Subject: Tracked base for our small drill rigs

Hello,

We build small drill rigs and work platforms, and nearly all of them go to rental fleets. We need a bare steel tracked undercarriage: two steel tracks, a hydraulic travel drive for each, and the structure that joins them. We plan on 200 a year.

It has to carry 3,500 kg while moving, climb a 60% slope with that load, and stay put there when the oil stops. On the flat it should reach 2.5 km/h. Average ground pressure, taken between the end wheels, must stay under 50 kPa.

Site gates and our trailers limit it to 2,600 mm long and 1,550 mm wide. The tracks may stand 600 mm high at most. Under the middle 600 mm of its width we need 220 mm of ground clearance. Our workshop crane can take a base of up to 1,200 kg.

We weld our own deck to it between the tracks, so give us flat, level steel there. Our machine supplies each track with 35 L/min at 220 bar, with relief at 275 bar, plus a 35 bar pilot signal and a tank line. Our hoses need ports to ISO 1179-1, G1/2 for the working lines and G1/4 for the small ones, reachable between the tracks. There is no electrical supply down there.

Renters are not gentle. They will turn against kerbs, park on two opposite corners, run stones into the tracks, and leave the machine caked in mud until someone pressure-washes it. None of that may break it. Nobody will grease it daily. A yard fitter must be able to reset track tension from outside, and open a track, with ordinary workshop tools.

Regards,
Purchasing, drill rigs

**Design reasoning**

**What the load asks for**

1. **Working weight.** I take 3,500 kg plus a base of about 1,060 kg: 4,560 kg, or 44.7 kN. A 60% slope is 31 degrees, so climbing takes 44.7 x 0.514 = 23 kN. Allowing 10% of the weight on the ground for rolling adds 4 kN. The tracks must pull 27 kN together.

2. **Abuse cases.**
   - On two opposite corners, each side frame carries 22.4 kN at one end.
   - Turning against a kerb, the idler is pushed sideways by about 17.25 kN of track pull at working pressure x 1.08 m gauge / 1.783 m = 10.4 kN. Stalled at the 275 bar relief, it is 13 kN.
   - A stone in the chain has to find some give before it finds steel.

**Footprint and track**

3. **Shoes 300 mm wide, wheels 1,783 mm apart.** This gives 44.7 kN / (2 x 1,783 x 300 mm) = 42 kPa. Shoes of 250 mm would give 50 kPa, with nothing left in hand. Each shoe has two 18 mm grousers and a slot that sheds mud.

4. **A chain of 42 links at 117 mm pitch.** The links overlap, so the rollers cross each joint without a gap. One master pin with a head and a split pin opens the loop. It slides in its links with 0.05 mm of play, as a press fit could need a portable press in the yard. A flat on its head lies against a stop welded to the link; if the pin could turn, its split pin would strike the shoe's lip. Conical steel washers close the dry joints, which need no grease.

5. **A 23-tooth sprocket, with bushings in every second gap.** As the number is odd, the bushings fall into the other gaps on the sprocket's next turn, which shares the wear. The pitch radius is 217 mm.

**Getting up the slope and across the yard**

6. **Two-speed travel drives, 28 and 17.5 cm3, geared 46:1.** In low speed, 28 cm3 at 220 bar gives 98 N m. With 92% in the motor and 90% in the gears that is 3,740 N m, or 17.3 kN a track and 34.5 kN in all. A fixed 28 cm3 motor would reach only 2 km/h. A fixed 17.5 cm3 motor would pull 21.6 kN and stall on the slope. One of 22 cm3 would only just do both, at 27.1 kN and 2.6 km/h. Two speeds do both with a reserve, and the pilot signal selects them.

7. **Holding the drive.** At the 275 bar relief the torque is 4,700 N m. On the 192 mm bolt circle that is 49 kN. Twelve M12 bolts at 130 N m clamp with about 54 kN each and hold 78 kN at a friction of 0.12. The sprocket's plane lies between the hub's two bearing rows. A spring brake sets when pressure falls; on the slope it must hold 54 N m at the motor shaft.

**A frame that stands on two corners**

8. **Two crossbeams, 881 mm apart.** One central beam would take an off-centre deck load in twist; two take it as a push and a pull. Each is a 150 x 120 x 5 mm tube. With the whole payload in the middle of one and the tracks standing on their outer edges, 34.3 kN / 2 x 690 mm = 11.8 kN m, and on 98 cm3 that is 121 MPa. The flat tops are free for the deck's welds.

9. **Bolted beam ends.** Frames and beams are then welded and painted separately. A bar under each end plate carries the beam's downward load; eight M16 bolts carry the moment. On two corners the wheels overhang the beams: at the sprocket, the near joint takes 22.4 x 1,388 / 881 = 35 kN down and the far one 13 kN of lift, which the bolts hold by friction. One beam is then pushed up 35 kN at one end and pulled down 10 kN at the other, which twists the joints too. With 22.4 kN at the outer shoe edge, 320 mm from the joint, and no help from the deck, the worst joint sees (45 x 0.37 + 22.4 x 0.32) / 2 = 12 kN m, or 21 kN on each lowest bolt.

10. **Side frames closed to a box.** Two bent 6 mm walls form an upturned U, and a 12 mm roller plate closes it. An open channel would twist on two corners. The plate needs openings for rollers and mud, so crossed diagonal braces between the rollers carry the shear in line. The arched bulkhead at the root of the idler's fork is 20 mm thick. At 10 mm its corner would see about 340 MPa when steering on two corners, and 365 against a kerb under a wholly rigid deck, past the yield of 355. A plate twice as thick also draws more load: if the thin one carried only a third of it, this one carries half. Its corner then sees 365 x 1.5 / 2 = 274 MPa, against a yield of 345 at this thickness. At relief pressure that grows by a quarter, to 343 MPa, which leaves nothing in hand.

11. **Five bottom rollers a side, 275 mm apart.** That is 2.35 pitches, so they do not all reach joints together. Each carries 4.5 kN on average. These and the idlers run in oil behind metal face seals; grease points would need the daily care that nobody will give.

**Stones, kerbs and chain wear**

12. **Idler on a sprung slide.** Stalled in reverse, the drive puts 2 x 4,700 / 0.217 = 43 kN on the idler. The spring is therefore preloaded to 45 kN, so the chain stays tight. Its stroke of 35 mm ends at 66.5 kN and takes up 1.95 kJ. The 31 mm wire then sees 705 MPa, about 980 with the curvature factor, so it is hardened and peened spring steel.

13. **Grease sets the tension.** A screw adjuster would have its threads in the mud. Instead a 50 mm piston is pumped out with a grease gun through a hatch in the outer wall. It holds 229 bar at the preload and 339 bar at the stop. Slackening the valve bleeds it, and a shoulder screw stops the valve after two turns. The idler goes back 60 mm to free the chain, and forward 35 mm for 1.7 mm of wear a link.

14. **Idler shaft, 40 mm, with 36 mm ends.** At the stop each side takes 33.3 kN over 54 mm, or 1.8 kN m. In the middle that is 290 MPa in 42CrMo4, whose yield is about 750 when quenched and tempered. The 4 mm oil hole there raises the stress locally; its peak and fatigue have to be worked out before release.

**Hoses**

15. **Four lines a track.** Two DN12 working lines, a DN6 drain and a DN6 pilot line run inside the drive guard and through a clamp to a port block behind the rear crossbeam. The beam shields them from the front, and the host connects there.

**Making it at 200 a year**

- Frame plates and the master pins' stops: S355, laser cut, some bent or rolled, then welded. The drive's seat is machined after welding, square to the roller line.
- Bars and tubes: sawn.
- Links, shoes and roller halves: forged boron steel, since there are thousands a year. They need draft and, except for the shoes, machining stock.
- Sprocket, idler wheel, yoke and roller end collars: sand cast, with draft and stock on the working faces.
- Shafts, pins, bushings, grease cylinder and piston: turned, with ground fits. Spring seats: turned.
- Bought: travel drives, face seals, ball bearings, hoses, fasteners.

**Assembly**

1. Weld and paint side frames and beams; bolt them together.
2. Bolt on the bottom and carrier rollers.
3. Preload each spring on the bench, join it to its idler, and slide both in from the front.
4. Fit drives, sprockets and hoses.
5. Wrap the chains, fit the master pins, and pump up the tension.
6. Fit the covers.

For service, the idler and tensioner come out forwards as one unit.

**Check against the brief**

- 3,500 kg moving: beams met for static load, 121 MPa against a yield of 355; fatigue of their welds to be worked out, frame to be tested.
- 60% slope: pull met, 34.5 kN against 27 kN, in low speed only; grip to be tested.
- Parking there: brake to be tested.
- 2.5 km/h: met, 3.3 km/h (41 rpm x 1.35 m a turn).
- Under 50 kPa: met, 42 kPa on average; firm ground will show peaks under the rollers.
- Length: met, 2,312 mm, or 2,347 mm with a worn chain, against 2,600.
- Width: met, 1,381 mm against 1,550. Track height: met, about 542 mm against 600.
- Clearance: met, about 250 mm against 220 under the middle 600 mm. Further out the beam seats are at 190 mm and the drive guards at 100 mm.
- Mass: met at about 1,060 kg against 1,200: chains 381, frames 249, idlers and tensioners 144, drives 137, rollers 87, beams 49, the rest 14. My first budget of 920 kg is missed.
- Deck surface: met, two level beam tops 370 mm above the ground.
- Oil supply and ports: met; the drives are sized for 35 L/min at 220 bar, the working hoses are rated at 275 bar, and the G1/2 and G1/4 ports face inward. Nothing needs electricity.
- Tension reset with workshop tools: met, with a grease gun and a 19 mm socket through the outer hatch.
- No daily greasing: met, with oil-filled bottom rollers and idlers, sealed carrier rollers and dry chain joints.
- Opening a track with workshop tools: to be tested; the master pin slides out once its split pin is drawn. How fast it wears the links' bores has to be tested too.
- Kerbs: bulkhead not shown, 343 MPa at relief against 345 under a rigid deck. Before release the arch's 12 mm corners need a larger radius and a full frame calculation; then to be tested.
- Stones, corners and washing: to be tested.

Besides the idler shaft's oil hole, two weak spots remain. The stress in the corner of the bulkhead's arch is only an estimate, and rests on the share of the load that I give the plate, so the first deck needs strain gauges. The idler's slide blocks are plain S355, and the edge of their bore is estimated at 240 MPa at the recoil stop. The blocks stay open: that edge has to be worked out with the shaft bent, and a stronger steel chosen if S355 doesn't carry it.

design.py (build123d, millimetres) builds the pieces and their assembly, and ends with product, the parts list, where each made piece names the folder of its shop programs. Its other words: bodies: what moves as one, the first standing still; joins: how the copies of a body hold; joints: a tree, each at 0 in the pose drawn; stops: copies that meet at the end of a range; loops: pins that close a linkage; couples: gears, screws, belts and cables; rolls: how it runs on the floor; springs: their two ends; cables: drawn only; order: each copy with the way it comes from, and how far; show: about six seconds of the product at work; along: threaded on before the wire is fixed; carries: the load of its use; yearly: how many are made in a year; spec: the ratings, loads, sizes and flows of such a product; drives: what moves each axis; tools: tool points with their payload. Part 1 of 4:

FILE: design.py
"""Steel crawler undercarriage for 3,500 kg: two tracks, two hydraulic travel drives, two crossbeams.

x lies across the machine, y along it (idlers at -y), z up. u is measured outward from the middle of a track.
"""

import math
from collections import namedtuple
from functools import cache

from build123d import *


# Chain
GAUGE = 1080
WHEEL_CENTRES = 1783  # gives the upper run 20 to 26 mm of sag a metre
PITCH, LINKS = 117, 42
LINK_SEAT, LINK_RAIL = 28, 36  # from the pin line to the shoe, and to the rail
LINK_IN, LINK_OUT, LINK_GAP = 21, 42, 1  # u of a link's two sides; gap between overlapping ends
LINK_SPLIT = (LINK_IN + LINK_OUT) / 2
BUSH_BOSS, PIN_BOSS, LINK_RELIEF = 26, 24, 40  # radii
PIN_HUB_R, PIN_HUB_U, PIN_HUB_ROOT = 18, 48, 2  # a raised hub lengthens the grip on the pin
RAIL_TIP, RAIL_HEEL, SEAT_HALF, LINK_WINDOW = 12, 33, 27, 30
LINK_DRAFT, LINK_BEVEL = 5, 0.8
BUSHING_D, BUSHING_BORE, BUSHING_PRESS, JOINT_PLAY = 35, 22.4, 0.09, 0.2  # a joint shifts by its play each way
BUSHING_L = 2 * (LINK_SPLIT + LINK_GAP / 2 - JOINT_PLAY)
PIN_D, PIN_L, PIN_PRESS, MASTER_PLAY, PIN_BEVEL = 22, 98, 0.09, 0.05, 1.5
MASTER_HEAD_D, MASTER_HEAD_T, MASTER_TAIL_D, MASTER_TAIL_U, SPLIT_PIN_D, SPLIT_PIN_U = 36, 4, 20, 60, 5, 51
MASTER_FLAT, FLAT_PLAY, PIN_STOP_FOOT, PIN_STOP_END, PIN_STOP_W = 15, 0.3, 22, 40, 16  # the flat on the head, and the stop that it lies against, from the pin's axis
WASHER_D, WASHER_T, WASHER_SEAT_D, WASHER_SUNK, WASHER_LEAD = 29.5, 0.8, 30, 2, 0.3  # a pair of conical seal washers, 3 high when free and 2.0 to 2.4 in the joint
WASHER_U = LINK_SPLIT + LINK_GAP / 2 + WASHER_SUNK

# Shoe: places along the chain are measured from the middle of its links
SHOE_W, SHOE_T, GROUSER_H = 300, 6, 18
SHOE_BACK, SHOE_MID, GROUSER_SPAN, GROUSER_TIP, GROUSER_ROOT = -54, -6, 72, 6, 12
LIP_ROOT, LIP_TIP, LIP_DROP, LIP_BEND = 41, 67, 10, 10
SHOE_HOLE, SHOE_HOLE_SPAN, SLOT_W, SLOT_L = 16, 230, 20, 35
NOTCH_FROM, NOTCH_IN, NOTCH_OUT = 47, 12, 52
SHOE_DRAFT = 3.5  # on the ends of the forged shoe, where a rolled one is sheared square

# Sprocket: every second gap takes a bushing
TEETH, TOOTH_TIP_R, GAP_R, GAP_FLANK = 23, 229, 18, 28
SPROCKET_PAD_R, SPROCKET_WEB_R, SPROCKET_RIM_R = 138, 176, 190
SPROCKET_T, SPROCKET_WEB, SPROCKET_RIM, TOOTH_TIP_W = 16, 12, 30, 22
LINK_TURN = 720 / TEETH
PITCH_R = PITCH / 2 / math.sin(math.radians(LINK_TURN / 2))
PIN_Z = LINK_SEAT + SHOE_T + GROUSER_H
AXLE_Z = PIN_Z + PITCH_R
IDLER_Y, DRIVE_Y = -WHEEL_CENTRES / 2, WHEEL_CENTRES / 2

# Bottom rollers and idlers turn in oil on two bronze bushes round a fixed shaft. Side loads press a bush's flange between the hub and a thrust ring
# Diameters of shaft, bush, its flange, the thrust ring's seat and the journal; half the oil room (diameter, length);
# half a metal face seal (bore, outside, width) and the diameter of its housing; circlip DIN 471 (groove, thickness, back, lug);
# from the thrust ring to the O-ring's groove; the thrust ring's chamfer, which clears the corner of the shaft's shoulder
Axle = namedtuple("Axle", "shaft bush flange seat journal room seal housing clip o_ring_at thrust_bevel")
IDLER_FILLET, IDLER_TAIL_D, IDLER_LEAD_ANGLE = 1, 35, 20  # the idler shaft's shoulder; its end, for the circlip; the cone from there up to its journal
ROLLER_AXLE = Axle(30, 38, 43, 27, 25, (50, 16), (45, 58, 10.5), 61.6, (23.9, 1.2, 3, 4.4), 4, 0.5)  # filled under vacuum with 60 mL
IDLER_AXLE = Axle(40, 48, 54, 36, 36, (70, 12), (55.5, 70, 11), 73.8, (33, 1.5, 3.9, 5.6), 19, IDLER_FILLET + 0.1)  # with 90 mL; it takes the recoil spring's full force
BUSH_PRESS, BUSH_FLANGE_T, SHAFT_PLAY = 0.07, 3, 0.12  # pressed in, the bush closes by 0.06
OIL_GROOVE_W, OIL_GROOVE_DEEP = 5, 1.2  # two along each bush and across its flange join the oil room to the seal's
SHAFT_HALF, END_FLOAT, JOURNAL_PRESS, THRUST_T, THRUST_WALL = 105, 0.2, 0.04, 5, 4
RAMP_ANGLE, RAMP_FROM, SEAT_LIP, SEAT_LIP_ANGLE, SEAT_LEAD = 10, 1.8, 0.3, 30, 0.5  # housing of a toric face seal: a ramp behind a retaining lip
TORIC_CORD, TORIC_SQUEEZED, TORIC_AT, SEAL_RAMP_ANGLE, SEAL_FLANGE_T = 6.5, 5.2, 6, 15, 2.2  # the rubber ring, at its distance from the lapped face
O_RING_CORD, O_RING_GROOVE, O_RING_DEEP = 2.5, 3.3, 2  # on each journal: the groove is in a roller's shaft, and in the idler's slide blocks
OIL_WAY_D, OIL_WAY_L, OIL_HOLE_D, OIL_HOLE_U, OIL_PLUG_DEEP = 9, 104, 4, 3, 11

# Bottom rollers
ROLLERS, ROLLER_PITCH = 5, 275
ROLLER_D, ROLLER_FLANGE_D, ROLLER_WAIST_D, ROLLER_HALF = 100, 122, 64, 60
TREAD_FROM, TREAD_TO = 20, LINK_OUT + 2
DISH_FROM_D, DISH_TO_D, DISH_DEEP, DISH_DRAFT = 70, 104, 8, 15
COLLAR_U, COLLAR_L, COLLAR_D, COLLAR_RIM, COLLAR_BOSS_D = 61, 39, 70, 15, 46
FOOT_L, FOOT_FROM, FOOT_UNDER, FOOT_SEAT, FOOT_TOP, FOOT_BOLTS, FOOT_BOLT_U, FOOT_SPOT = 112, 8, 14, 16, 34, 84, 84, 20
CAST_DRAFT = 2
SEAL_FACE_U = (ROLLER_HALF + COLLAR_U) / 2
ROLLER_Z = PIN_Z + LINK_RAIL + ROLLER_D / 2
ROLLER_YS = [(k - (ROLLERS - 1) / 2) * ROLLER_PITCH for k in range(ROLLERS)]

# Carrier roller, under the hump of the upper run
CARRIER_Y, CARRIER_Z, CARRIER_D, RIDGE_D, RIDGE_HALF, CARRIER_HALF = -70, 420, 68, 78, 17, 50
BEARING_BORE, BEARING_D, BEARING_W, BEARING_U, BEARING_PRESS, BEARING_PLAY = 25, 47, 12, 24, 0.012, 0.01  # 6005; its outer ring turns, so its seat is M7; its inner ring stands, and slides on g6
CLIP_GROOVE_D, CLIP_GROOVE_W = 23.9, 1.3  # circlip DIN 471, 25
CARRIER_SHOULDER_D, LIP_SEAL_BORE, LIP_SEAL_W, LIP_SEAL_U = 42, 30, 7, -48
CAP_D, CAP_T, CAP_SPIGOT, CAP_BOLTS_D, CAP_BOLTS, CAP_GROOVE_D, CAP_GROOVE_W, CAP_RING_AT = 67, 6, 8, 57.5, 4, 43.8, 2.7, 4
POST_U, POST_T, POST_W, POST_ABOVE = -100, 40, 60, 26
CARRIER_SHAFT_END, CARRIER_THREAD, CARRIER_WASHER_T, CAP_THREAD, CAP_PLAY = 41, 26, 5, 12, 0.08

# Idler, slide blocks and yoke
IDLER_D, IDLER_W, IDLER_RIM, IDLER_FLANGE_D, IDLER_FLANGE_W, IDLER_WEB, IDLER_HUB_D = 345, 86, 10, 374, 34, 10, 84
IDLER_HOLES, IDLER_HOLE_D, IDLER_HOLE_PCD, IDLER_ROOT_R = 4, 64, 200, 2
BLOCK_L, BLOCK_H, TONGUE_H, BLOCK_LIP, BLOCK_BOLTS, BLOCK_BOLT_U = 90, 100, 80, 22, 56, 86
YOKE_BACK, YOKE_CROSS, YOKE_ARM, YOKE_H, YOKE_R, YOKE_THREAD = 240, 42, 24, 76, 70, 24
SLIDE_PLAY = 1.2  # between the rails; across them the lips leave 2 mm of side play
TONGUE_LEAD, RAIL_MITRE = 4, 30  # lead the tongues between the rails, and the lips between their edges

# Tensioner
ADJUST, WEAR, RECOIL = 60, 35, 35  # the idler goes back to take the chain off, forward as the chain wears, and back under a shock
PISTON_D, PISTON_PLAY, PISTON_SPIGOT_D, PISTON_SPIGOT_L, PISTON_PRESS = 50, 0.2, 30, 14, 0.06
WIPER_D, WIPER_W, WIPER_LIP = 60, 7, 3  # metal-cased wiper 50 x 60 x 7/10; the bore behind it is packed with grease
PISTON_L = ADJUST + WEAR + WIPER_W + 65  # both wear rings stay in the bore
CUP_BORE, CUP_AT, CUP_GROOVE = 40, PISTON_L - 14, 8  # U-cup 40 x 50 x 7
CUP_CLIP_D, CUP_CLIP_W = 37.5, 1.85  # circlip DIN 471, 40
GUIDE_BORE, GUIDE_W, GUIDE_ATS = 47, 10, (CUP_AT - 40, CUP_AT - 16)
BARREL_D, BARREL_DEEP, BASE_D, BASE_L, SPIGOT_D, SPIGOT_L = 68, PISTON_L - 4, 80, 32, 60, 45
VALVE_AT, VALVE_FLAT, VALVE_THREAD, VALVE_PITCH, VALVE_STUD, VALVE_TAPPED, GREASE_WAY, GREASE_BORE = BARREL_DEEP + 14, 37, 16, 1.5, 14, 17, 6, 14
VALVE_L, VALVE_HEX, VALVE_HEX_L, VALVE_BODY_D, VALVE_COLLAR_D, VALVE_COLLAR_T, VALVE_NECK_D, VALVE_NECK_L = 40, 19, 16, 21.5, 27, 4, 13.6, 3
VALVE_SPOT, RING_SEAT_D, RING_SEAT_DEEP, VALVE_RING_D, VALVE_RING_BORE, VALVE_RING_T = 28, 24.5, 1, 24, 19.3, 1.5  # bonded seal M16
BLEED_D, BLEED_TURNS, NIPPLE_THREAD = 2, 2, 8
KEEPER_OFF, KEEPER_L, KEEPER_NECK, KEEPER_STUD, KEEPER_SEAT_D = 18, 16, 2.6, 11, 10  # the head of a shoulder screw stops the valve's collar, so it can't be screwed out under pressure
KEEPER_U = VALVE_FLAT + VALVE_RING_T + VALVE_COLLAR_T + BLEED_TURNS * VALVE_PITCH - KEEPER_L
CHECK_BALL_D, CHECK_SEAT_D, CHECK_ROOM_D, CHECK_ROOM_TOP, CHECK_SCREW_L, CHECK_THREAD = 6, 4, 6.8, 12, 6, 8
CHECK_SPRING_D, CHECK_WIRE, CHECK_COILS, CHECK_FREE = 6, 0.6, 8, 22
CHECK_BALL_AT = CHECK_ROOM_TOP + (CHECK_ROOM_D - CHECK_SEAT_D) / 2 * math.tan(math.radians(20)) - math.sqrt(CHECK_BALL_D**2 - CHECK_SEAT_D**2) / 2
CHECK_FITTED = CHECK_BALL_AT - math.sqrt(CHECK_BALL_D**2 - (CHECK_SPRING_D - 2 * CHECK_WIRE) ** 2) / 2 + VALVE_STUD - CHECK_SCREW_L
# 615 N/mm: 45 kN as fitted, above the 43.4 kN that the drive puts on the idler when it stalls in reverse; 66.5 kN and 1.95 kJ at the stop
SPRING_D, SPRING_WIRE, SPRING_COILS, SPRING_FITTED, SPRING_FREE = 155, 31, 8, 366, 439
SEAT_D, SEAT_T, SEAT_HUB_D, SEAT_HUB_L, SEAT_TAIL, SEAT_FLAT, SEAT_PRESS, TAIL_LEAD = 159, 12, 91, 15, 15, 26, 0.09, 4
ROD_D, ROD_L, ROD_IN, ROD_HOLE = 20, 430, 34, 22
STOP_TUBE_D, STOP_TUBE_WALL = 30, 4
YOKE_Y = IDLER_Y + YOKE_BACK
BARREL_Y = YOKE_Y + PISTON_L + ADJUST - BARREL_DEEP
VALVE_Y = BARREL_Y + VALVE_AT
FRONT_SEAT_Y = BARREL_Y + BARREL_DEEP + BASE_L
SPRING_Y = FRONT_SEAT_Y + SEAT_T
REACTION_Y = SPRING_Y + SPRING_FITTED + SEAT_T
STOP_TUBE_Y = FRONT_SEAT_Y + SPIGOT_L + RECOIL
STOP_TUBE_L = SPRING_Y + SPRING_FITTED - SEAT_HUB_L - STOP_TUBE_Y

# Side frame
FRAME_W, FRAME_LOW, FRAME_TOP, FRAME_T, FRAME_BEND_R = 260, 135, 375, 6, 20
OUTER_LOW = 150  # the outer wall leaves the rollers' oil plugs free
NOSE_Y, NOSE_LOW, NOSE_HIGH, CHIN_Y, TOP_FROM_Y, FRAME_END_Y = -1005, 195, 330, -950, -940, 630
IDLER_SLOT_W, IDLER_SLOT_R, IDLER_SLOT_Y = 96, 45, -625
HATCH_Y, HATCH_L, HATCH_H, HATCH_R, HATCH_BOLTS, HATCH_COVER, COVER_T = VALVE_Y + 8, 76, 66, 15, (72, 96), (104, 124), 3
INSIDE_W = FRAME_W - 2 * FRAME_T
FLOOR_Z, FLOOR_T, FLOOR_FROM_Y, FLOOR_WINDOW, FLOOR_WINDOW_R = ROLLER_Z + FOOT_TOP, 12, -626, (130, 120), 8
BRACE_W, BRACE_R, BRACE_ROOT_R, MUD_WINDOW_U = 20, 15, 30, 90  # two diagonal braces cross between each two rollers
HORN_Y, HORN_TIP, HORN_KNEE_Y, HORN_R = -880, 10, -660, 25  # the roller plate runs on under each cheek of the fork
DOUBLER_T, DOUBLER_W, DOUBLER_KNEE_Y, DOUBLER_TIP = 10, 200, -700, 12
SKID_T, SKID_L, SKID_FLAT, SKID_NOSE = 6, 200, 30, 8
BULKHEAD_T, BULKHEAD_HOLE, ARCH_W, ARCH_ABOVE = 20, SEAT_D + 5, 190, YOKE_H / 2 + 4  # the spring pack and the yoke pass through it
REACTION_T, REACTION_PLAY, REACTION_ARCH, REACTION_ARCH_R = 15, 1, 24, 20  # it bridges the middle roller
WALL_RIB_T, WALL_RIB_W, WALL_RIB_TOP, WALL_RIB_KNEE = 8, 32, 52, 42
FORK_RIB_YS, FORK_RIB_T, FORK_RIB_TOP = (TOP_FROM_Y, -870), 10, 64
RAIL_W, RAIL_T, RAIL_Y = 40, 10, -998
REAR_WALL_T, REAR_WALL_OUT, HOSE_WINDOW, REAR_WINDOW = 15, 136, (34, 124), (150, 130)
DRIVE_FACE_U, DRIVE_PLATE_T, DRIVE_SEAT_D, DRIVE_SEAT_DEEP = -78, 15, 218, 1  # the seats of the drive's flange and of its bolts are faced after welding
DRAIN_D, DRAIN_R, DRAIN_ANGLES = 16, 138, (-90, -20, 70, 180)  # drain the guard, and take the screws of the boring fixture
DRIVE_PLATE_U = DRIVE_FACE_U + DRIVE_SEAT_DEEP - DRIVE_PLATE_T
GUARD_R, GUARD_T, GUARD_IN_U, GUARD_OUT_U, GUARD_RISE, GUARD_FALL = 164, 5, -184, -70, 5, 9
RIB_T, RIB_SPAN, RIB_TAB, RIB_OUT_U, RIB_NECK_U, RIB_NECK_L, RIB_L = 10, 176, 22, 40, -24, 120, 178
LUG, LUG_T, LUG_LEG = 25, 12, 190

# Crossbeams
BEAM_YS, BEAM_Z, BEAM_W, BEAM_H, BEAM_WALL, BEAM_R, BEAM_L = (-496, 385), 310, 150, 120, 5, 10, 700
END_L, END_H, END_T, END_WINDOW, PAD_T = 230, 190, 20, (130, 100), 20
SPACER_T, SPACER_W, SPACER_L, SPACER_SPAN = GAUGE / 2 - FRAME_W / 2 - BEAM_L / 2 - END_T - PAD_T, 30, 155, 186
LEDGE_W, LEDGE_H, PAD_WINDOW = 45, 25, (156, 165)
BEAM_BOLTS = [(y, z) for y in (-97, 97) for z in (-75, -25, 25, 75)]  # sunk flush
BEAM_BOLT_SEAT_D, BEAM_BOLT_SUNK, END_BEVEL = 26, 9, 1.5
GUARD_FROM_Y = BEAM_YS[1] + END_L / 2 + 1
SPACER_YS = [y + end * SPACER_SPAN / 2 for y in BEAM_YS for end in (-1, 1)]  # the bulkhead backs the first, and a wall rib each of the others
BULKHEAD_Y = SPACER_YS[0] + SPACER_W / 2 - BULKHEAD_T  # flush with the spacer's back, which leaves the yoke its room in front
RAIL_L, RAIL_ABOVE = BULKHEAD_Y - RAIL_Y, (TONGUE_H + SLIDE_PLAY) / 2

FRAME_PILOT, FRAME_PCD, SPROCKET_PILOT, SPROCKET_PCD, DRIVE_BOLTS = 165, 192, 204, 232, 12
SPINDLE_FLANGE_D, HUB_FLANGE_D, HUB_D, FLANGE_T, HUB_END_U, HUB_COVER_T = 215, 255, 200, 20, 110, 12
VALVE_BLOCK_U, VALVE_END_U, PORT_SECTION, VALVE_END, RELIEF_D, RELIEF_REACH, RELIEF_U = -130, -228, (120, 112), (110, 100), 26, 76, -203
VALVE_FLANGE_T, VALVE_SCREWS, COVER_SCREWS, COVER_PCD = 10, (40, 134), 12, 188
MODULE, RING_TEETH, SHIFT = 2, 86, 0.35
SUN_1, PLANET_1, PLANETS_1, STAGE_1 = 10, 38, 3, (82, 100)  # teeth, teeth, planets, u of the gear faces
SUN_2, PLANET_2, PLANETS_2, STAGE_2 = 22, 32, 4, (32, 66)
PLANET_PIN_D, MOTOR_SHAFT_D = 22, 24
HUB_BEARING, HUB_BEARING_US, HUB_SEAL, HUB_SEAL_U = (130, 166, 18), (-31, -5), (146, 172, 13), -46
PISTONS, MOTOR_PISTON_D, PISTON_PCD, SWASH_ANGLE, SWASH_U = 9, 14.5, 58, 18, -42  # 28 cm3
BLOCK_D, BLOCK_US, BRAKE_US = 80, (-125, -72), (-104, -98, -92)
CARRIER_RATIO = -RING_TEETH / SUN_2
PLANET_1_RATIO = (1 - CARRIER_RATIO) * RING_TEETH / PLANET_1
PLANET_2_RATIO = RING_TEETH / PLANET_2
MOTOR_RATIO = CARRIER_RATIO - (1 - CARRIER_RATIO) * RING_TEETH / SUN_1  # 46.1 to 1

# Hydraulic lines. Thread, its pitch and length, hexagon, ferrule, length of the fitting, hose
G_HALF, G_QUARTER = (20.955, 1.814, 14, 27, 26, 48, 19), (13.157, 1.337, 12, 19, 17, 38, 12)
PORT_PITCH, PILOT_PITCH, PILOT_BEHIND, PILOT_Z = 44, 36, 38, 50  # a spanner goes between the fittings
PORT_SPOTS, PORT_SUNK = {G_HALF: 34, G_QUARTER: 24}, 1  # sealing faces, ISO 1179-1
# A, B, case drain, second speed: height in the clamp, place on the port block, size
LINES = [(end * z, (y, end * pitch / 2), size) for z, y, pitch, size in ((PORT_PITCH / 2, 0, PORT_PITCH, G_HALF), (PILOT_Z, PILOT_BEHIND, PILOT_PITCH, G_QUARTER)) for end in (-1, 1)]
ELBOW_AHEAD, ELBOW_RISE, ELBOW_R, ELBOW_REACH = 44, 32, 18, 48  # the small lines leave the valve block above and below
HOSE_U, CLAMP_Y, CLAMP_H, CLAMP_T, CLAMP_BOLTS = -157, 607, 156, 15, 136
CLAMP_W = -HOSE_U - FRAME_W / 2
CLAMP_SCREWS = [(CLAMP_Y + CLAMP_T / 2, AXLE_Z + end * CLAMP_BOLTS / 2) for end in (-1, 1)]
PORT_X, PORT_Y, PORT_Z, PORT_BLOCK_T, PORT_BLOCK_H, PORT_BLOCK_RIM = 175, 516, 292, 35, 84, 15
DRIVER_WAY_D = 26  # a straight driver passes through the port block to one beam bolt, and over it to the next
DRIVER_WAYS = [(BEAM_YS[1] + y - PORT_Y, BEAM_Z + z - PORT_Z) for y, z in BEAM_BOLTS[5:7]]

CLEARANCE = {5: 5.5, 6: 6.6, 8: 9, 12: 13.5, 16: 17.5}
COARSE = {5: 0.8, 6: 1, 8: 1.25, 10: 1.5, 12: 1.75, 16: 2, 20: 2.5}
UP, DOWN = (Align.CENTER, Align.CENTER, Align.MIN), (Align.CENTER, Align.CENTER, Align.MAX)


def sind(angle):
    return math.sin(math.radians(angle))


def cosd(angle):
    return math.cos(math.radians(angle))


def tand(angle):
    return math.tan(math.radians(angle))


def polar(r, angle, about=(0, 0)):
    return about[0] + r * cosd(angle), about[1] + r * sind(angle)


def bevelled(corners):
    """Points of an outline whose corners are (x, y), or (x, y, chamfer)."""
    points = []
    for k, (x, y, *bevel) in enumerate(corners):
        if not bevel:
            points.append((x, y))
            continue
        for other in (corners[k - 1], corners[(k + 1) % len(corners)]):
            part = bevel[0] / math.dist((x, y), other[:2])
            points.append((x + (other[0] - x) * part, y + (other[1] - y) * part))
    return points


def outline(corners, plane=Plane.XY):
    """A sketch from corners (x, y), or (x, y, radius)."""
    with BuildSketch(plane) as sketch:
        with BuildLine():
            Polyline(*[c[:2] for c in corners], close=True)
        make_face()
        for x, y, *radius in corners:
            if radius:
                fillet(sketch.vertices().sort_by_distance((x, y, 0))[0], radius[0])
    return sketch.sketch


def half_section(corners):
    """The sketch of a round piece from corners (r, z), or (r, z, chamfer)."""
    return outline(bevelled(corners), Plane.XZ)


def blind_thread(d, deep, pitch=None):
    """A tapped hole down from z = 0, drilled three pitches deeper than its thread."""
    pitch = pitch or COARSE[d]
    core, end = (d - pitch) / 2, -deep - 3 * pitch
    with BuildPart(mode=Mode.PRIVATE) as hole:
        revolve(half_section([(0, 0), (d / 2, 0), (d / 2, -deep), (core, -deep), (core, end), (0, end - core * tand(20))]), Axis.Z)
    return hole.part


# ---------------------------------------------------------------- Chain: X along the chain, Y toward the shoe, Z across


def link_plate(end, boss, stock):
    """Outline of the half of a link that holds the bushing (end = -1) or the pin (end = 1)."""
    centre, low, high = (PITCH / 2, 0), -LINK_RAIL - stock, LINK_SEAT + stock
    tip, dip = (PITCH / 2 + RAIL_TIP, low), (SEAT_HALF + 8, boss - 5)

    def touch(point, way):
        bearing = math.degrees(math.atan2(point[1], point[0] - centre[0]))
        return polar(boss, bearing + way * math.degrees(math.acos(boss / math.dist(point, centre))), centre)

    def relief(s, way):
        return -s, way * math.sqrt(LINK_RELIEF**2 - (PITCH / 2 - s) ** 2)

    with BuildSketch() as plate:
        with BuildLine():
            Polyline(relief(RAIL_HEEL, -1), (-RAIL_HEEL, low), tip, touch(tip, 1))
            ThreePointArc(touch(tip, 1), polar(boss, 45, centre), touch(dip, -1))
            Polyline(touch(dip, -1), dip, (SEAT_HALF, high), (-SEAT_HALF, high), relief(SEAT_HALF, 1))
            ThreePointArc(relief(SEAT_HALF, 1), (LINK_RELIEF - PITCH / 2, 0), relief(RAIL_HEEL, -1))
        make_face()
    return plate.sketch if end > 0 else plate.sketch.mirror(Plane.YZ)


def link_forging(stock=2):
    """The offset link as forged, with stock on rail and seat."""
    with BuildPart() as link:
        for end, boss in ((-1, BUSH_BOSS), (1, PIN_BOSS)):
            face = (Pos(0, 0, LINK_SPLIT) * link_plate(end, boss, stock)).face()
            extrude(face if face.normal_at().Z * end > 0 else -face, LINK_SPLIT - LINK_IN, taper=LINK_DRAFT)
        with Locations((PITCH / 2, 0, LINK_OUT)):
            Cone(PIN_HUB_R + (PIN_HUB_U - LINK_OUT) * tand(LINK_DRAFT), PIN_HUB_R, PIN_HUB_U - LINK_OUT, align=UP)
        fillet(link.faces().filter_by(Axis.Z).sort_by(Axis.Z)[-2].inner_wires()[0].edges(), PIN_HUB_ROOT)
    return link.part


@cache
def make_left_link():
    bush, pin, seat, gap = BUSHING_D / 2, PIN_D / 2, WASHER_SEAT_D / 2, LINK_GAP / 2
    with BuildPart() as link:
        add(link_forging())
        with Locations((0, (LINK_SEAT - LINK_RAIL) / 2, LINK_SPLIT)):
            Box(2 * PITCH, LINK_SEAT + LINK_RAIL, PITCH, mode=Mode.INTERSECT)  # rail and shoe seat
        with Locations((-PITCH / 2, 0, LINK_SPLIT), (PITCH / 2, 0, LINK_SPLIT)):
            Cylinder(LINK_RELIEF - 0.1, LINK_GAP, mode=Mode.SUBTRACT)  # the faces that overlap the neighbours
        with Locations((-PITCH / 2, 0, 0)):
            Hole(bush)
            with Locations((0, 0, LINK_IN)):
                Cone(bush + LINK_BEVEL, bush, LINK_BEVEL, align=UP, mode=Mode.SUBTRACT)
        with Locations((PITCH / 2, 0, 0)):
            Hole(pin)
            with Locations((0, 0, PIN_HUB_U)):
                Cone(pin, pin + LINK_BEVEL, LINK_BEVEL, align=DOWN, mode=Mode.SUBTRACT)
            with Locations((0, 0, LINK_SPLIT + gap)):
                Cylinder(seat, WASHER_SUNK, align=UP, mode=Mode.SUBTRACT)
                Cone(seat + WASHER_LEAD, seat, WASHER_LEAD, align=UP, mode=Mode.SUBTRACT)
        Hole(LINK_WINDOW / 2)
    return link.part


def make_right_link():
    with BuildPart() as link:
        mirror(make_left_link(), Plane.XY)
    return link.part


def make_track_shoe():
    """Two grousers, and a lip that tucks under the next shoe. The holes take a bolt-on rubber pad; the slot sheds mud."""
    under, top = LINK_SEAT, LINK_SEAT + SHOE_T
    first, second, tip, root = SHOE_MID - GROUSER_SPAN / 2, SHOE_MID + GROUSER_SPAN / 2, GROUSER_TIP / 2, GROUSER_ROOT / 2
    end = SHOE_W / 2
    with BuildPart() as shoe:
        extrude(outline([
            (SHOE_BACK, under), (LIP_ROOT, under, LIP_BEND), (LIP_TIP, under - LIP_DROP), (LIP_TIP - 1, top - LIP_DROP, 1.5), (LIP_ROOT + 1, top, 8),
            (second + root, top, 3), (second + tip, PIN_Z, 2), (second - tip, PIN_Z, 2), (second - root, top, 3),
            (first + root, top, 3), (first + tip, PIN_Z, 2), (first - tip, PIN_Z, 2), (first - root, top + 1, 3), (SHOE_BACK + 0.5, top - 1, 2),
        ]), SHOE_W, both=True)
        lean = SHOE_W / 10 * tand(SHOE_DRAFT)
        extrude(outline([(under - SHOE_W / 10, -end - lean), (under + SHOE_W / 10, -end + lean), (under + SHOE_W / 10, end - lean), (under - SHOE_W / 10, end + lean)], Plane.YZ), PITCH, both=True, mode=Mode.INTERSECT)
        face = Plane((0, under, 0), x_dir=(1, 0, 0), z_dir=(0, 1, 0))
        with BuildSketch(face) as holes:
            with Locations((SHOE_MID, 0)):
                SlotOverall(SLOT_L - 1, SLOT_W - 1)
                with GridLocations(0, SHOE_HOLE_SPAN, 1, 2):
                    Circle(SHOE_HOLE / 2 - 0.5)
        extrude(holes.sketch, SHOE_T, taper=-5, mode=Mode.SUBTRACT)
        with BuildSketch(face.offset(top - under)) as notches:  # room for the link ends
            with Locations((NOTCH_FROM + 20, 0)):
                with GridLocations(0, NOTCH_IN + NOTCH_OUT, 1, 2):
                    RectangleRounded(40, NOTCH_OUT - NOTCH_IN, 5)
        for notch in notches.faces():
            extrude(-(face.offset(top - under) * notch), LIP_DROP + SHOE_T + 1, taper=SHOE_DRAFT, mode=Mode.SUBTRACT)
    return shoe.part


def make_chain_bushing():
    r, bore, half = (BUSHING_D + BUSHING_PRESS) / 2, BUSHING_BORE / 2, BUSHING_L / 2
    with BuildPart() as bushing:
        revolve(half_section([(bore, -half, 0.5), (r, -half, 1), (r, half, 1), (bore, half, 0.5)]), Axis.Z)
    return bushing.part


def make_chain_pin():
    with BuildPart() as pin:
        Cylinder((PIN_D + PIN_PRESS) / 2, PIN_L)
        chamfer(pin.edges().filter_by(GeomType.CIRCLE), PIN_BEVEL)
    return pin.part


def master_pin_section(stock=0):
    r, tail, head, top = (PIN_D - MASTER_PLAY) / 2 + stock, MASTER_TAIL_D / 2, MASTER_HEAD_D / 2, PIN_HUB_U + MASTER_HEAD_T
    return [(0, -MASTER_TAIL_U), (tail, -MASTER_TAIL_U, 1), (tail, -PIN_L / 2), (r, 2 * (r - tail) - PIN_L / 2), (r, PIN_HUB_U), (head, PIN_HUB_U), (head, top, 1), (0, top)]


def make_master_pin():
    """It slides in its links, and is kept in by its head and a split pin. The flat on its head keeps it from turning."""
    with BuildPart() as pin:
        revolve(half_section(master_pin_section()), Axis.Z)
        with Locations((-MASTER_FLAT, 0, PIN_HUB_U)):
            Box(MASTER_HEAD_D, 2 * MASTER_HEAD_D, 2 * MASTER_HEAD_T, align=(Align.MAX, Align.CENTER, Align.MIN), mode=Mode.SUBTRACT)
        with Locations(Plane.YZ * Pos(0, -SPLIT_PIN_U)):
            Hole(SPLIT_PIN_D / 2)
    return pin.part


def make_pin_stop():
    """Stands on the outer side of the master link and reaches over its hub to the flat of the master pin, whose axis is Z."""
    near, step, top = MASTER_FLAT + FLAT_PLAY, PIN_HUB_U + 0.5, PIN_HUB_U + MASTER_HEAD_T + 2
    with BuildPart() as stop:
        extrude(outline([(-PIN_STOP_END, LINK_OUT), (-PIN_STOP_FOOT, LINK_OUT), (-PIN_STOP_FOOT, step), (-near, step), (-near, top), (-PIN_STOP_END, top)], Plane.XZ), PIN_STOP_W / 2, both=True)
    return stop.part


# ---------------------------------------------------------------- Wheels and rollers: Z along the axle


def sprocket_blank(stock=0):
    """Half the section of the sprocket without its gaps; stock lies on the bore and the bolting faces."""
    pad, bore = SPROCKET_T / 2 + stock, SPROCKET_PILOT / 2 - stock
    side = [(bore, pad), (SPROCKET_PAD_R - 2 * stock, pad), (SPROCKET_PAD_R + 4, SPROCKET_WEB / 2), (SPROCKET_WEB_R, SPROCKET_WEB / 2), (SPROCKET_RIM_R, SPROCKET_RIM / 2), (PITCH_R - GAP_R + 6, SPROCKET_RIM / 2), (TOOTH_TIP_R, TOOTH_TIP_W / 2)]
    return side + [(r, -z) for r, z in side[::-1]]


def tooth_gap(radius=GAP_R):
    """A gap about its bushing, open toward +X."""
    root, mouth = polar(radius, 90 + GAP_FLANK), polar(36, GAP_FLANK, polar(radius, 90 + GAP_FLANK))
    with BuildSketch() as gap:
        with BuildLine():
            Polyline(root, mouth, (mouth[0], -mouth[1]), (root[0], -root[1]))
            ThreePointArc((root[0], -root[1]), (-radius, 0), root)
        make_face()
    return gap.sketch


def make_sprocket():
    gap, section = tooth_gap(), sprocket_blank()
    section[0], section[-1] = (*section[0], 1), (*section[-1], 1)
    with BuildPart() as sprocket:
        revolve(half_section(section), Axis.Z)
        with BuildSketch():
            with PolarLocations(PITCH_R, TEETH):
                add(gap)
            with PolarLocations(SPROCKET_PCD / 2, DRIVE_BOLTS):
                Circle(CLEARANCE[12] / 2)
        extrude(amount=SPROCKET_RIM, both=True, mode=Mode.SUBTRACT)
    return sprocket.part


def seat_depth(axle):
    """The seal's iron ring floats 1 mm off the floor."""
    return axle.seal[2] + 1 - (COLLAR_U - SEAL_FACE_U)


def stations(axle):
    """u of the floor of the seal's seat in the hub, which backs the bush's flange; of the thrust ring's face; and of the floor in the holder, which backs that ring."""
    floor = ROLLER_HALF - seat_depth(axle)
    return floor, floor + BUSH_FLANGE_T + END_FLOAT, COLLAR_U + seat_depth(axle)


def ramp_radius(axle, depth):
    return axle.housing / 2 - (depth - RAMP_FROM) * tand(RAMP_ANGLE)


def seal_housing(axle):
    """(r, depth) from the mouth to the floor: lead-in, retaining lip, and the ramp on which the rubber ring rolls."""
    lip, deep = axle.housing / 2 - SEAT_LIP, seat_depth(axle)
    return [(lip + SEAT_LEAD, 0), (lip, SEAT_LEAD), (lip, RAMP_FROM - SEAT_LIP / tand(SEAT_LIP_ANGLE)), (axle.housing / 2, RAMP_FROM), (ramp_radius(axle, deep), deep)]


def hub_bore(axle):
    """From the middle out to the end of a roller or idler hub: oil room, bush seat, seal housing."""
    (room, start), bush, floor = axle.room, axle.bush / 2, stations(axle)[0]
    return bevelled([(room / 2, 0), (room / 2, start), (bush, start), (bush, floor, 0.5), *[(r, ROLLER_HALF - depth) for r, depth in seal_housing(axle)[::-1]]])


def idler_dish(rise=0):
    """The cast hollow in one side of the idler, from hub to rim; rise carries its walls on through the machining stock."""
    hub, rim, web, lean = IDLER_HUB_D / 2, IDLER_D / 2 - IDLER_RIM, IDLER_WEB / 2, tand(8)
    hub_top, rim_top = ROLLER_HALF + rise, IDLER_W / 2 + rise
    return [(hub - rise * lean, hub_top), (hub + (ROLLER_HALF - web) * lean, web, 12), (rim - (IDLER_W / 2 - web) * lean, web, 12), (rim + rise * lean, rim_top)]


def idler_holes():
    """Cast through the web; they shed mud."""
    r, deep = IDLER_HOLE_D / 2, IDLER_WEB
    with BuildPart(mode=Mode.PRIVATE) as holes:
        with PolarLocations(IDLER_HOLE_PCD / 2, IDLER_HOLES, 45):
            with Locations(Rot(0, 0, 0), Rot(180, 0, 0)):
                Cone(r, r + deep * tand(8), deep, align=UP)
    return holes.part


def make_idler_wheel():
    tread, flange = IDLER_D / 2, IDLER_FLANGE_D / 2
    rim = bevelled([(0, IDLER_W / 2), (tread, IDLER_W / 2, 1.5), (tread, IDLER_FLANGE_W / 2), (flange, IDLER_FLANGE_W / 2, 4), (flange, 0)])[1:-1]
    rim[2] += (IDLER_ROOT_R,)
    side, holes = hub_bore(IDLER_AXLE)[1:] + idler_dish() + rim, idler_holes()
    with BuildPart() as idler:
        revolve(outline(side + [(r, -z, *more) for r, z, *more in side[::-1]], Plane.XZ), Axis.Z)
        add(holes, mode=Mode.SUBTRACT)
    return idler.part


def roller_outside():
    """From the end face to the weld's groove."""
    tread, flange, waist = ROLLER_D / 2, ROLLER_FLANGE_D / 2, ROLLER_WAIST_D / 2
    return [(flange, ROLLER_HALF, 3), (flange, TREAD_TO + 4), (tread, TREAD_TO), (tread, TREAD_FROM, 1.5), (waist + 2, TREAD_FROM - 2), (waist, 3), (waist - 3, 0)]


def roller_dish(rise=0):
    """The forged hollow in the end face; rise carries its walls on through the machining stock."""
    inner, outer, lean, floor = DISH_FROM_D / 2, DISH_TO_D / 2, tand(DISH_DRAFT), ROLLER_HALF - DISH_DEEP
    return [(inner - rise * lean, ROLLER_HALF + rise), (inner + DISH_DEEP * lean, floor, 3), (outer - DISH_DEEP * lean, floor, 3), (outer + rise * lean, ROLLER_HALF + rise)]


def make_roller_half():
    dish = roller_dish()
    outside = bevelled([dish[-1], *roller_outside()])[1:]
    with BuildPart() as half:
        revolve(outline(hub_bore(ROLLER_AXLE) + dish + outside, Plane.XZ), Axis.Z)
    return half.part


def bronze_bush(axle):
    bore, r, flange, shoulder = axle.shaft / 2, (axle.bush + BUSH_PRESS) / 2, axle.flange / 2, stations(axle)[0]
    start, end = axle.room[1], shoulder + BUSH_FLANGE_T
    with BuildPart() as bush:
        revolve(half_section([(bore, start, 0.6), (r, start, 0.8), (r, shoulder), (flange, shoulder), (flange, end, 0.4), (bore, end, 0.6)]), Axis.Z)
        with Locations((0, 0, end)):  # oil grooves
            Box(axle.shaft + 2 * OIL_GROOVE_DEEP, OIL_GROOVE_W, end, align=DOWN, mode=Mode.SUBTRACT)
            Box(2 * axle.flange, OIL_GROOVE_W, OIL_GROOVE_DEEP, align=DOWN, mode=Mode.SUBTRACT)
    return bush.part


def make_roller_bush():
    return bronze_bush(ROLLER_AXLE)


def make_idler_bush():
    return bronze_bush(IDLER_AXLE)


def thrust_section(axle):
    (_, face, back), bore, r = stations(axle), axle.seat / 2, axle.flange / 2
    return [(bore, back, 0.5), (bore + THRUST_WALL, back, 0.5), (bore + THRUST_WALL, face + THRUST_T), (r, face + THRUST_T, 0.5), (r, face, 0.4), (bore, face, axle.thrust_bevel)]


def thrust_ring(axle):
    """Pressed on the shaft up to its shoulder. Its waist leaves a room for oil under the seal's faces."""
    with BuildPart() as ring:
        revolve(half_section(thrust_section(axle)), Axis.Z)
    return ring.part


def make_roller_thrust_ring():
    return thrust_ring(ROLLER_AXLE)


def make_idler_thrust_ring():
    return thrust_ring(IDLER_AXLE)


def roller_shaft_seats():
    """Diameter, start and end of the journal, the thrust ring's seat and the running seat."""
    _, face, back = stations(ROLLER_AXLE)
    return [(ROLLER_AXLE.journal + JOURNAL_PRESS, back - 0.5, SHAFT_HALF), (ROLLER_AXLE.seat + JOURNAL_PRESS, face, back - 0.5), (ROLLER_AXLE.shaft - SHAFT_PLAY, 0, face)]


def roller_shaft_half(stock=0):
    """From the end of the shaft to its middle."""
    return bevelled([(0, SHAFT_HALF), *[corner for (d, start, end), lead in zip(roller_shaft_seats(), (1, 0.3, 0.4)) for corner in ((d / 2 + stock, end, lead + stock), (d / 2 + stock, start))]])


def idler_shaft_half(stock=0):
    """From the end of the shaft to its middle. One plain journal runs through slide block and thrust ring; the slimmer tail keeps the circlip's groove from cutting the O-ring."""
    tail, journal, run = IDLER_TAIL_D / 2, (IDLER_AXLE.journal + JOURNAL_PRESS) / 2 + stock, (IDLER_AXLE.shaft - SHAFT_PLAY) / 2 + stock
    clip, shoulder = COLLAR_U + COLLAR_L, stations(IDLER_AXLE)[1] + stock
    side = bevelled([(0, SHAFT_HALF), (tail, SHAFT_HALF, 1), (tail, clip), (journal, clip - (journal - tail) / tand(IDLER_LEAD_ANGLE)), (journal, shoulder), (run, shoulder, 0.3 + 2 * stock), (run, 0)])
    side[side.index((journal, shoulder))] += (IDLER_FILLET - stock,)
    return side


def clip_groove(axle):
    """Diameter, start and width."""
    return axle.clip[0], COLLAR_U + COLLAR_L, axle.clip[1] + 0.1


def o_ring_groove(axle, way):
    """Diameter, start and width, in the shaft (way = -1) or in the bore round it (way = 1)."""
    return axle.journal + way * 2 * O_RING_DEEP, stations(axle)[2] + axle.o_ring_at, O_RING_GROOVE


def axle_shaft(axle, half, grooves):
    side = half[:-1]
    with BuildPart() as shaft:
        revolve(outline(side + [(r, -z, *more) for r, z, *more in side[::-1]], Plane.XZ), Axis.Z)
        for d, at, width in grooves:
            with BuildSketch(*[Plane.XY.offset(end * (at + width / 2)) for end in (-1, 1)]):
                Circle(axle.journal)
                Circle(d / 2, mode=Mode.SUBTRACT)
            extrude(amount=width / 2, both=True, mode=Mode.SUBTRACT)
        with Locations((0, 0, SHAFT_HALF)):  # oil way, tapped M10 x 1 for its plug
            Cylinder(OIL_WAY_D / 2, OIL_WAY_L, align=DOWN, mode=Mode.SUBTRACT)
            Cylinder(10 / 2, OIL_PLUG_DEEP, align=DOWN, mode=Mode.SUBTRACT)
        with Locations(Plane.YZ * Pos(0, OIL_HOLE_U)):
            Cylinder(OIL_HOLE_D / 2, axle.shaft, align=UP, mode=Mode.SUBTRACT)
    return shaft.part


def make_roller_shaft():
    return axle_shaft(ROLLER_AXLE, roller_shaft_half(), [clip_groove(ROLLER_AXLE), o_ring_groove(ROLLER_AXLE, -1)])


def make_idler_shaft():
    return axle_shaft(IDLER_AXLE, idler_shaft_half(), [clip_groove(IDLER_AXLE)])


def shaft_seat(axle):
    """The room in a collar or slide block for half a face seal and the shaft's journal."""
    journal, deep = axle.journal / 2, seat_depth(axle)
    with BuildPart(mode=Mode.PRIVATE) as seat:
        revolve(half_section([(0, 0), *seal_housing(axle), (journal, deep, 0.6), (journal, COLLAR_L), (0, COLLAR_L)]), Axis.Z)
    return seat.part


def collar_casting(stock=2):
    """Parted where the foot begins; stock lies on both ends and on top of the foot."""
    lean, rim, boss = tand(CAST_DRAFT), COLLAR_D / 2, COLLAR_BOSS_D / 2
    with BuildPart() as casting:
        revolve(outline([(0, -stock), (rim - (FOOT_FROM + stock) * lean, -stock), (rim, FOOT_FROM), (rim - 0.5, COLLAR_RIM, 2), (boss + 1, COLLAR_RIM + 2, 3), (boss, COLLAR_L + stock), (0, COLLAR_L + stock)], Plane.XZ), Axis.Z)
        with BuildSketch(Plane.XY.offset(FOOT_FROM)):
            with Locations((0, FOOT_UNDER)):
                RectangleRounded(FOOT_L, FOOT_TOP + stock + 2 - FOOT_UNDER, 3, align=(Align.CENTER, Align.MIN))
        extrude(amount=COLLAR_L + stock - FOOT_FROM, taper=CAST_DRAFT)
    return casting.part


def make_end_collar():
    casting, seat = collar_casting(), shaft_seat(ROLLER_AXLE)
    with BuildPart() as collar:
        add(casting)
        with Locations((0, FOOT_TOP, 0)):
            Box(2 * FOOT_L, FOOT_L, COLLAR_L, align=(Align.CENTER, Align.MAX, Align.MIN), mode=Mode.INTERSECT)
        add(seat, mode=Mode.SUBTRACT)
        with Locations(Plane((0, FOOT_SEAT, FOOT_BOLT_U - COLLAR_U), x_dir=(1, 0, 0), z_dir=(0, -1, 0))):
            with GridLocations(FOOT_BOLTS, 0, 2, 1):
                Cylinder(FOOT_SPOT / 2, 4, align=UP, mode=Mode.SUBTRACT)
                Hole(CLEARANCE[12] / 2, FOOT_TOP)
    return collar.part


def carrier_outside():
    r, ridge = CARRIER_D / 2, RIDGE_D / 2
    return [(r, CARRIER_HALF, 1), (r, RIDGE_HALF), (ridge, RIDGE_HALF - 6), (ridge, 0)]


def carrier_inside(stock=0):
    seat = (BEARING_D - BEARING_PRESS) / 2 - stock
    return [(seat, CARRIER_HALF, 1 + stock), (seat, BEARING_U), (CARRIER_SHOULDER_D / 2, BEARING_U)]


def make_carrier_shell():
    side, thread = carrier_inside()[::-1] + carrier_outside()[:-1], blind_thread(5, CAP_THREAD)
    with BuildPart() as shell:
        revolve(half_section(side + [(r, -z, *more) for r, z, *more in side[::-1]]), Axis.Z)
        with Locations((0, 0, CARRIER_HALF)):
            with PolarLocations(CAP_BOLTS_D / 2, CAP_BOLTS):
                add(thread, mode=Mode.SUBTRACT)
    return shell.part


def carrier_shaft_section(stock=0):
    seat, spigot, neck = (BEARING_BORE - BEARING_PLAY) / 2 + stock, BEARING_BORE / 2 - 0.03, LIP_SEAL_BORE / 2 + stock
    tail, face, shoulder = POST_U + 1, POST_U + POST_T, -BEARING_U - BEARING_W
    return [(0, tail), (spigot, tail, 1), (spigot, face), (neck, face, 0.5 + stock), (neck, shoulder, 1 + stock), (seat, shoulder), (seat, CARRIER_SHAFT_END, 1 + stock), (0, CARRIER_SHAFT_END)]


def make_carrier_shaft():
    thread = blind_thread(12, CARRIER_THREAD)
    with BuildPart() as shaft:
        revolve(half_section(carrier_shaft_section()), Axis.Z)
        with BuildSketch(Plane.XY.offset(BEARING_U + BEARING_W)):
            Circle(BEARING_BORE)
            Circle(CLIP_GROOVE_D / 2, mode=Mode.SUBTRACT)
        extrude(amount=CLIP_GROOVE_W, mode=Mode.SUBTRACT)
        with Locations(Pos(0, 0, POST_U + 1) * Rot(180, 0, 0)):
            add(thread, mode=Mode.SUBTRACT)
    return shaft.part


def make_carrier_cap():
    spigot, groove = (BEARING_D - CAP_PLAY) / 2, -CAP_RING_AT
    with BuildPart() as cap:
        revolve(half_section([(0, -CAP_SPIGOT), (spigot, -CAP_SPIGOT, 0.8), (spigot, groove - CAP_GROOVE_W / 2), (CAP_GROOVE_D / 2, groove - CAP_GROOVE_W / 2), (CAP_GROOVE_D / 2, groove + CAP_GROOVE_W / 2),
                              (spigot, groove + CAP_GROOVE_W / 2), (spigot, 0), (CAP_D / 2, 0), (CAP_D / 2, CAP_T, 0.5), (0, CAP_T)]), Axis.Z)
        with PolarLocations(CAP_BOLTS_D / 2, CAP_BOLTS):
            Hole(CLEARANCE[5] / 2)
    return cap.part


def make_carrier_post():
    with BuildPart() as post:
        with Locations((0, POST_ABOVE, 0)):
            Box(POST_W, POST_ABOVE + CARRIER_Z - FRAME_TOP, POST_T, align=(Align.CENTER, Align.MAX, Align.MIN))
        with Locations((0, 0, POST_T)):
            CounterSinkHole(BEARING_BORE / 2, BEARING_BORE / 2 + 0.5, counter_sink_angle=90)
    return post.part

# ---------------------------------------------------------------- Idler slide and tensioner


def make_slide_block():
    """Its tongue runs between two rails, whose edges guide its lips."""
    seat, (groove, at, width) = shaft_seat(IDLER_AXLE), o_ring_groove(IDLER_AXLE, 1)
    with BuildPart() as block:
        Box(BLOCK_L, BLOCK_H, BLOCK_LIP, align=UP)
        with BuildSketch() as tongue:
            Rectangle(BLOCK_L, TONGUE_H)
            chamfer(tongue.vertices(), TONGUE_LEAD)
        extrude(amount=COLLAR_L)
        add(seat, mode=Mode.SUBTRACT)
        with Locations((0, 0, at - COLLAR_U)):
            Cylinder(groove / 2, width, align=UP, mode=Mode.SUBTRACT)
        with Locations(Plane.YZ * Pos(0, BLOCK_BOLT_U - COLLAR_U)):
            with GridLocations(BLOCK_BOLTS, 0, 2, 1):
                Hole(CLEARANCE[12] / 2)
    return block.part


def yoke_casting(stock=4.5):
    """X across, Y back from the idler's axle. Stock lies on the ends of the arms and on the back, where the piston bears."""
    out, inside, end = BLOCK_BOLT_U + YOKE_ARM / 2, BLOCK_BOLT_U - YOKE_ARM / 2, BLOCK_L / 2 - stock
    side = [(inside, YOKE_BACK - YOKE_CROSS, YOKE_R - YOKE_ARM), (inside, end), (out, end), (out, YOKE_BACK + stock, YOKE_R)]
    with BuildPart() as casting:
        plan = outline(side + [(-x, y, *more) for x, y, *more in side[::-1]]).face()
        for half in (plan, -plan):
            extrude(half, YOKE_H / 2, taper=CAST_DRAFT)
    return casting.part


def make_yoke():
    casting, thread, r = yoke_casting(), blind_thread(12, YOKE_THREAD), PISTON_SPIGOT_D / 2
    with BuildPart() as yoke:
        add(casting)
        with Locations((0, BLOCK_L / 2, 0)):
            Box(FRAME_W, YOKE_BACK - BLOCK_L / 2, FRAME_W, align=(Align.CENTER, Align.MIN, Align.CENTER), mode=Mode.INTERSECT)
        with Locations(Plane.XZ.offset(-BLOCK_L / 2)):
            with GridLocations(2 * BLOCK_BOLT_U, BLOCK_BOLTS, 2, 2):
                add(thread, mode=Mode.SUBTRACT)
        with Locations(Plane((0, YOKE_BACK, 0), z_dir=(0, 1, 0))):
            Cylinder(r, PISTON_SPIGOT_L + 2, align=DOWN, mode=Mode.SUBTRACT)
            Cone(r, r + 1, 1, align=DOWN, mode=Mode.SUBTRACT)
    return yoke.part


def piston_section():
    r, spigot = (PISTON_D - PISTON_PLAY) / 2, (PISTON_SPIGOT_D + PISTON_PRESS) / 2
    return [(0, -PISTON_SPIGOT_L), (spigot, -PISTON_SPIGOT_L, 1), (spigot, 0), (r, 0, 1), (r, CUP_AT, 0.3), (CUP_BORE / 2, CUP_AT), (CUP_BORE / 2, PISTON_L, 1.5), (0, PISTON_L)]


PISTON_GROOVES = [(CUP_CLIP_D, CUP_AT + CUP_GROOVE, CUP_CLIP_W), *[(GUIDE_BORE, at, GUIDE_W) for at in GUIDE_ATS]]


def make_grease_piston():
    with BuildPart() as piston:
        revolve(half_section(piston_section()), Axis.Z)
        for d, at, width in PISTON_GROOVES:
            with BuildSketch(Plane.XY.offset(at)):
                Circle(PISTON_D)
                Circle(d / 2, mode=Mode.SUBTRACT)
            extrude(amount=width, mode=Mode.SUBTRACT)
    return piston.part


def cylinder_section():
    bore, shoulder, spigot = PISTON_D / 2, BARREL_DEEP + BASE_L, (SPIGOT_D + SEAT_PRESS) / 2
    return [(0, BARREL_DEEP), (bore, BARREL_DEEP), (bore, WIPER_W + 4), (bore + 1.5, WIPER_W), (WIPER_D / 2, WIPER_W), (WIPER_D / 2, 0, 0.5), (BARREL_D / 2, 0, 1),
            (BARREL_D / 2, BARREL_DEEP - 10), (BASE_D / 2, BARREL_DEEP - 4), (BASE_D / 2, shoulder, 0.5), (spigot, shoulder), (spigot, shoulder + SPIGOT_L, 1.5), (0, shoulder + SPIGOT_L)]


def make_grease_cylinder():
    rod_thread, port = blind_thread(ROD_D, ROD_IN + 2), blind_thread(VALVE_THREAD, VALVE_TAPPED, VALVE_PITCH)
    way, floor, keeper_thread = GREASE_BORE / 2, VALVE_AT + GREASE_WAY, blind_thread(6, KEEPER_STUD + 2)
    with BuildPart() as cylinder:
        revolve(half_section(cylinder_section()), Axis.Z)
        with Locations((0, 0, BARREL_DEEP + BASE_L + SPIGOT_L)):
            add(rod_thread, mode=Mode.SUBTRACT)
        with Locations(Plane.YZ.offset(VALVE_FLAT) * Pos(0, VALVE_AT)):  # the valve's port, M16 x 1.5
            Cylinder(RING_SEAT_D / 2, RING_SEAT_DEEP, align=UP, mode=Mode.SUBTRACT)
            with Locations((0, 0, RING_SEAT_DEEP)):
                Cylinder(VALVE_SPOT / 2, BASE_D / 2, align=UP, mode=Mode.SUBTRACT)
            add(port, mode=Mode.SUBTRACT)
            Cylinder(GREASE_WAY / 2, VALVE_FLAT, align=DOWN, mode=Mode.SUBTRACT)
        with Locations(Plane.YZ.offset(KEEPER_U) * Pos(KEEPER_OFF, VALVE_AT)):
            Cylinder(KEEPER_SEAT_D / 2, KEEPER_L, align=UP, mode=Mode.SUBTRACT)
            add(keeper_thread, mode=Mode.SUBTRACT)
        revolve(half_section([(0, 0), (way, 0), (way, floor), (0, floor + way * tand(20))]), Axis.Z, mode=Mode.SUBTRACT)
    return cylinder.part


def valve_section():
    """As turned, before its hexagon is milled."""
    stud, neck, collar, body = VALVE_THREAD / 2, VALVE_NECK_D / 2, VALVE_COLLAR_D / 2, VALVE_BODY_D / 2
    return [(0, -VALVE_STUD), (stud, -VALVE_STUD, 1.2), (stud, -VALVE_NECK_L), (neck, -VALVE_NECK_L), (neck, 0), (collar, 0), (collar, VALVE_COLLAR_T), (body, VALVE_COLLAR_T), (body, VALVE_L, 1), (0, VALVE_L)]


def make_grease_valve():
    """A sprung ball under the nipple holds the grease in. Slackened, the valve lifts off its ring and lets the grease out through the hole in its neck."""
    room, thread = CHECK_ROOM_D / 2, blind_thread(10, NIPPLE_THREAD, 1)
    with BuildPart() as valve:
        revolve(half_section(valve_section()), Axis.Z)
        with BuildSketch(Plane.XY.offset(VALVE_L)):
            Circle(VALVE_COLLAR_D / 2)
            RegularPolygon(VALVE_HEX / 2, 6, major_radius=False, mode=Mode.SUBTRACT)
        extrude(amount=-VALVE_HEX_L, mode=Mode.SUBTRACT)
        with Locations((0, 0, VALVE_L)):
            add(thread, mode=Mode.SUBTRACT)
        revolve(half_section([(0, -VALVE_STUD), (room, -VALVE_STUD), (room, CHECK_ROOM_TOP), (0, CHECK_ROOM_TOP + room * tand(20))]), Axis.Z, mode=Mode.SUBTRACT)
        with Locations((0, 0, -VALVE_STUD)):  # M8 for the screw behind the spring
            Cylinder(8 / 2, CHECK_THREAD, align=UP, mode=Mode.SUBTRACT)
        Hole(CHECK_SEAT_D / 2)
        with Locations(Plane.XZ * Pos(0, -VALVE_NECK_L / 2)):
            Cylinder(BLEED_D / 2, VALVE_THREAD / 2, align=UP, mode=Mode.SUBTRACT)
    return valve.part


def seat_face(lead=1):
    """The hub that centres the spring, and the disc that it bears on, at z = 0."""
    return [(SEAT_HUB_D / 2, SEAT_HUB_L, 2), (SEAT_HUB_D / 2, 0), (SEAT_D / 2, 0, 1), (SEAT_D / 2, -SEAT_T, lead)]


def make_front_seat():
    with BuildPart() as seat:
        revolve(half_section([(SPIGOT_D / 2, SEAT_HUB_L, 1), *seat_face(), (SPIGOT_D / 2, -SEAT_T, 1)]), Axis.Z)
    return seat.part


def make_rear_seat():
    """Its rim rides up the skids, which lead its spigot into the reaction plate. The flat keeps the spring pack from turning its valve away from the hatch."""
    tail = -SEAT_T - SEAT_TAIL
    with BuildPart() as seat:
        revolve(half_section([(ROD_HOLE / 2, SEAT_HUB_L), *seat_face(TAIL_LEAD), (SPIGOT_D / 2, -SEAT_T), (SPIGOT_D / 2, tail, TAIL_LEAD), (ROD_HOLE / 2, tail)]), Axis.Z)
        extrude(half_section([(SEAT_FLAT, -SEAT_T), (SEAT_FLAT, tail + TAIL_LEAD), (SEAT_FLAT - TAIL_LEAD, tail), (SPIGOT_D, tail), (SPIGOT_D, -SEAT_T)]), SPIGOT_D / 2, both=True, mode=Mode.SUBTRACT)
    return seat.part


def make_ring(bore, d, length):
    """Washers, sealing rings and plain lengths of tube."""
    with BuildPart() as ring:
        Cylinder(d / 2, length, align=UP)
        Hole(bore / 2)
    return ring.part


def make_stop_tube():
    return make_ring(STOP_TUBE_D - 2 * STOP_TUBE_WALL, STOP_TUBE_D, STOP_TUBE_L)


def make_recoil_spring():
    return make_ring(SPRING_D - 2 * SPRING_WIRE, SPRING_D, SPRING_FITTED)


def make_check_spring():
    return make_ring(CHECK_SPRING_D - 2 * CHECK_WIRE, CHECK_SPRING_D, CHECK_FITTED)


# ---------------------------------------------------------------- Side frame. Flat pieces lie on z = 0


def channel_side(outer):
    """A side wall in (y, z), up to where the bend begins."""
    bend, low = FRAME_TOP - FRAME_T - FRAME_BEND_R, OUTER_LOW if outer else FRAME_LOW
    return [(FRAME_END_Y, bend), (FRAME_END_Y, low), (CHIN_Y, low, 20), (NOSE_Y, NOSE_LOW, 20), (NOSE_Y, NOSE_HIGH, 12), (TOP_FROM_Y, bend - 4), (TOP_FROM_Y, bend)]


def idler_slot(hand):
    half = hand * IDLER_SLOT_W / 2
    return [(0, NOSE_Y), (half, NOSE_Y), (half, IDLER_SLOT_Y, IDLER_SLOT_R), (0, IDLER_SLOT_Y)]


def wall_screws(outer):
    """(y, z) of the M6 threads for the adjuster cover, or for the hose clamp."""
    return [(HATCH_Y + along * HATCH_BOLTS[0] / 2, AXLE_Z + up * HATCH_BOLTS[1] / 2) for along in (-1, 1) for up in (-1, 1)] if outer else CLAMP_SCREWS
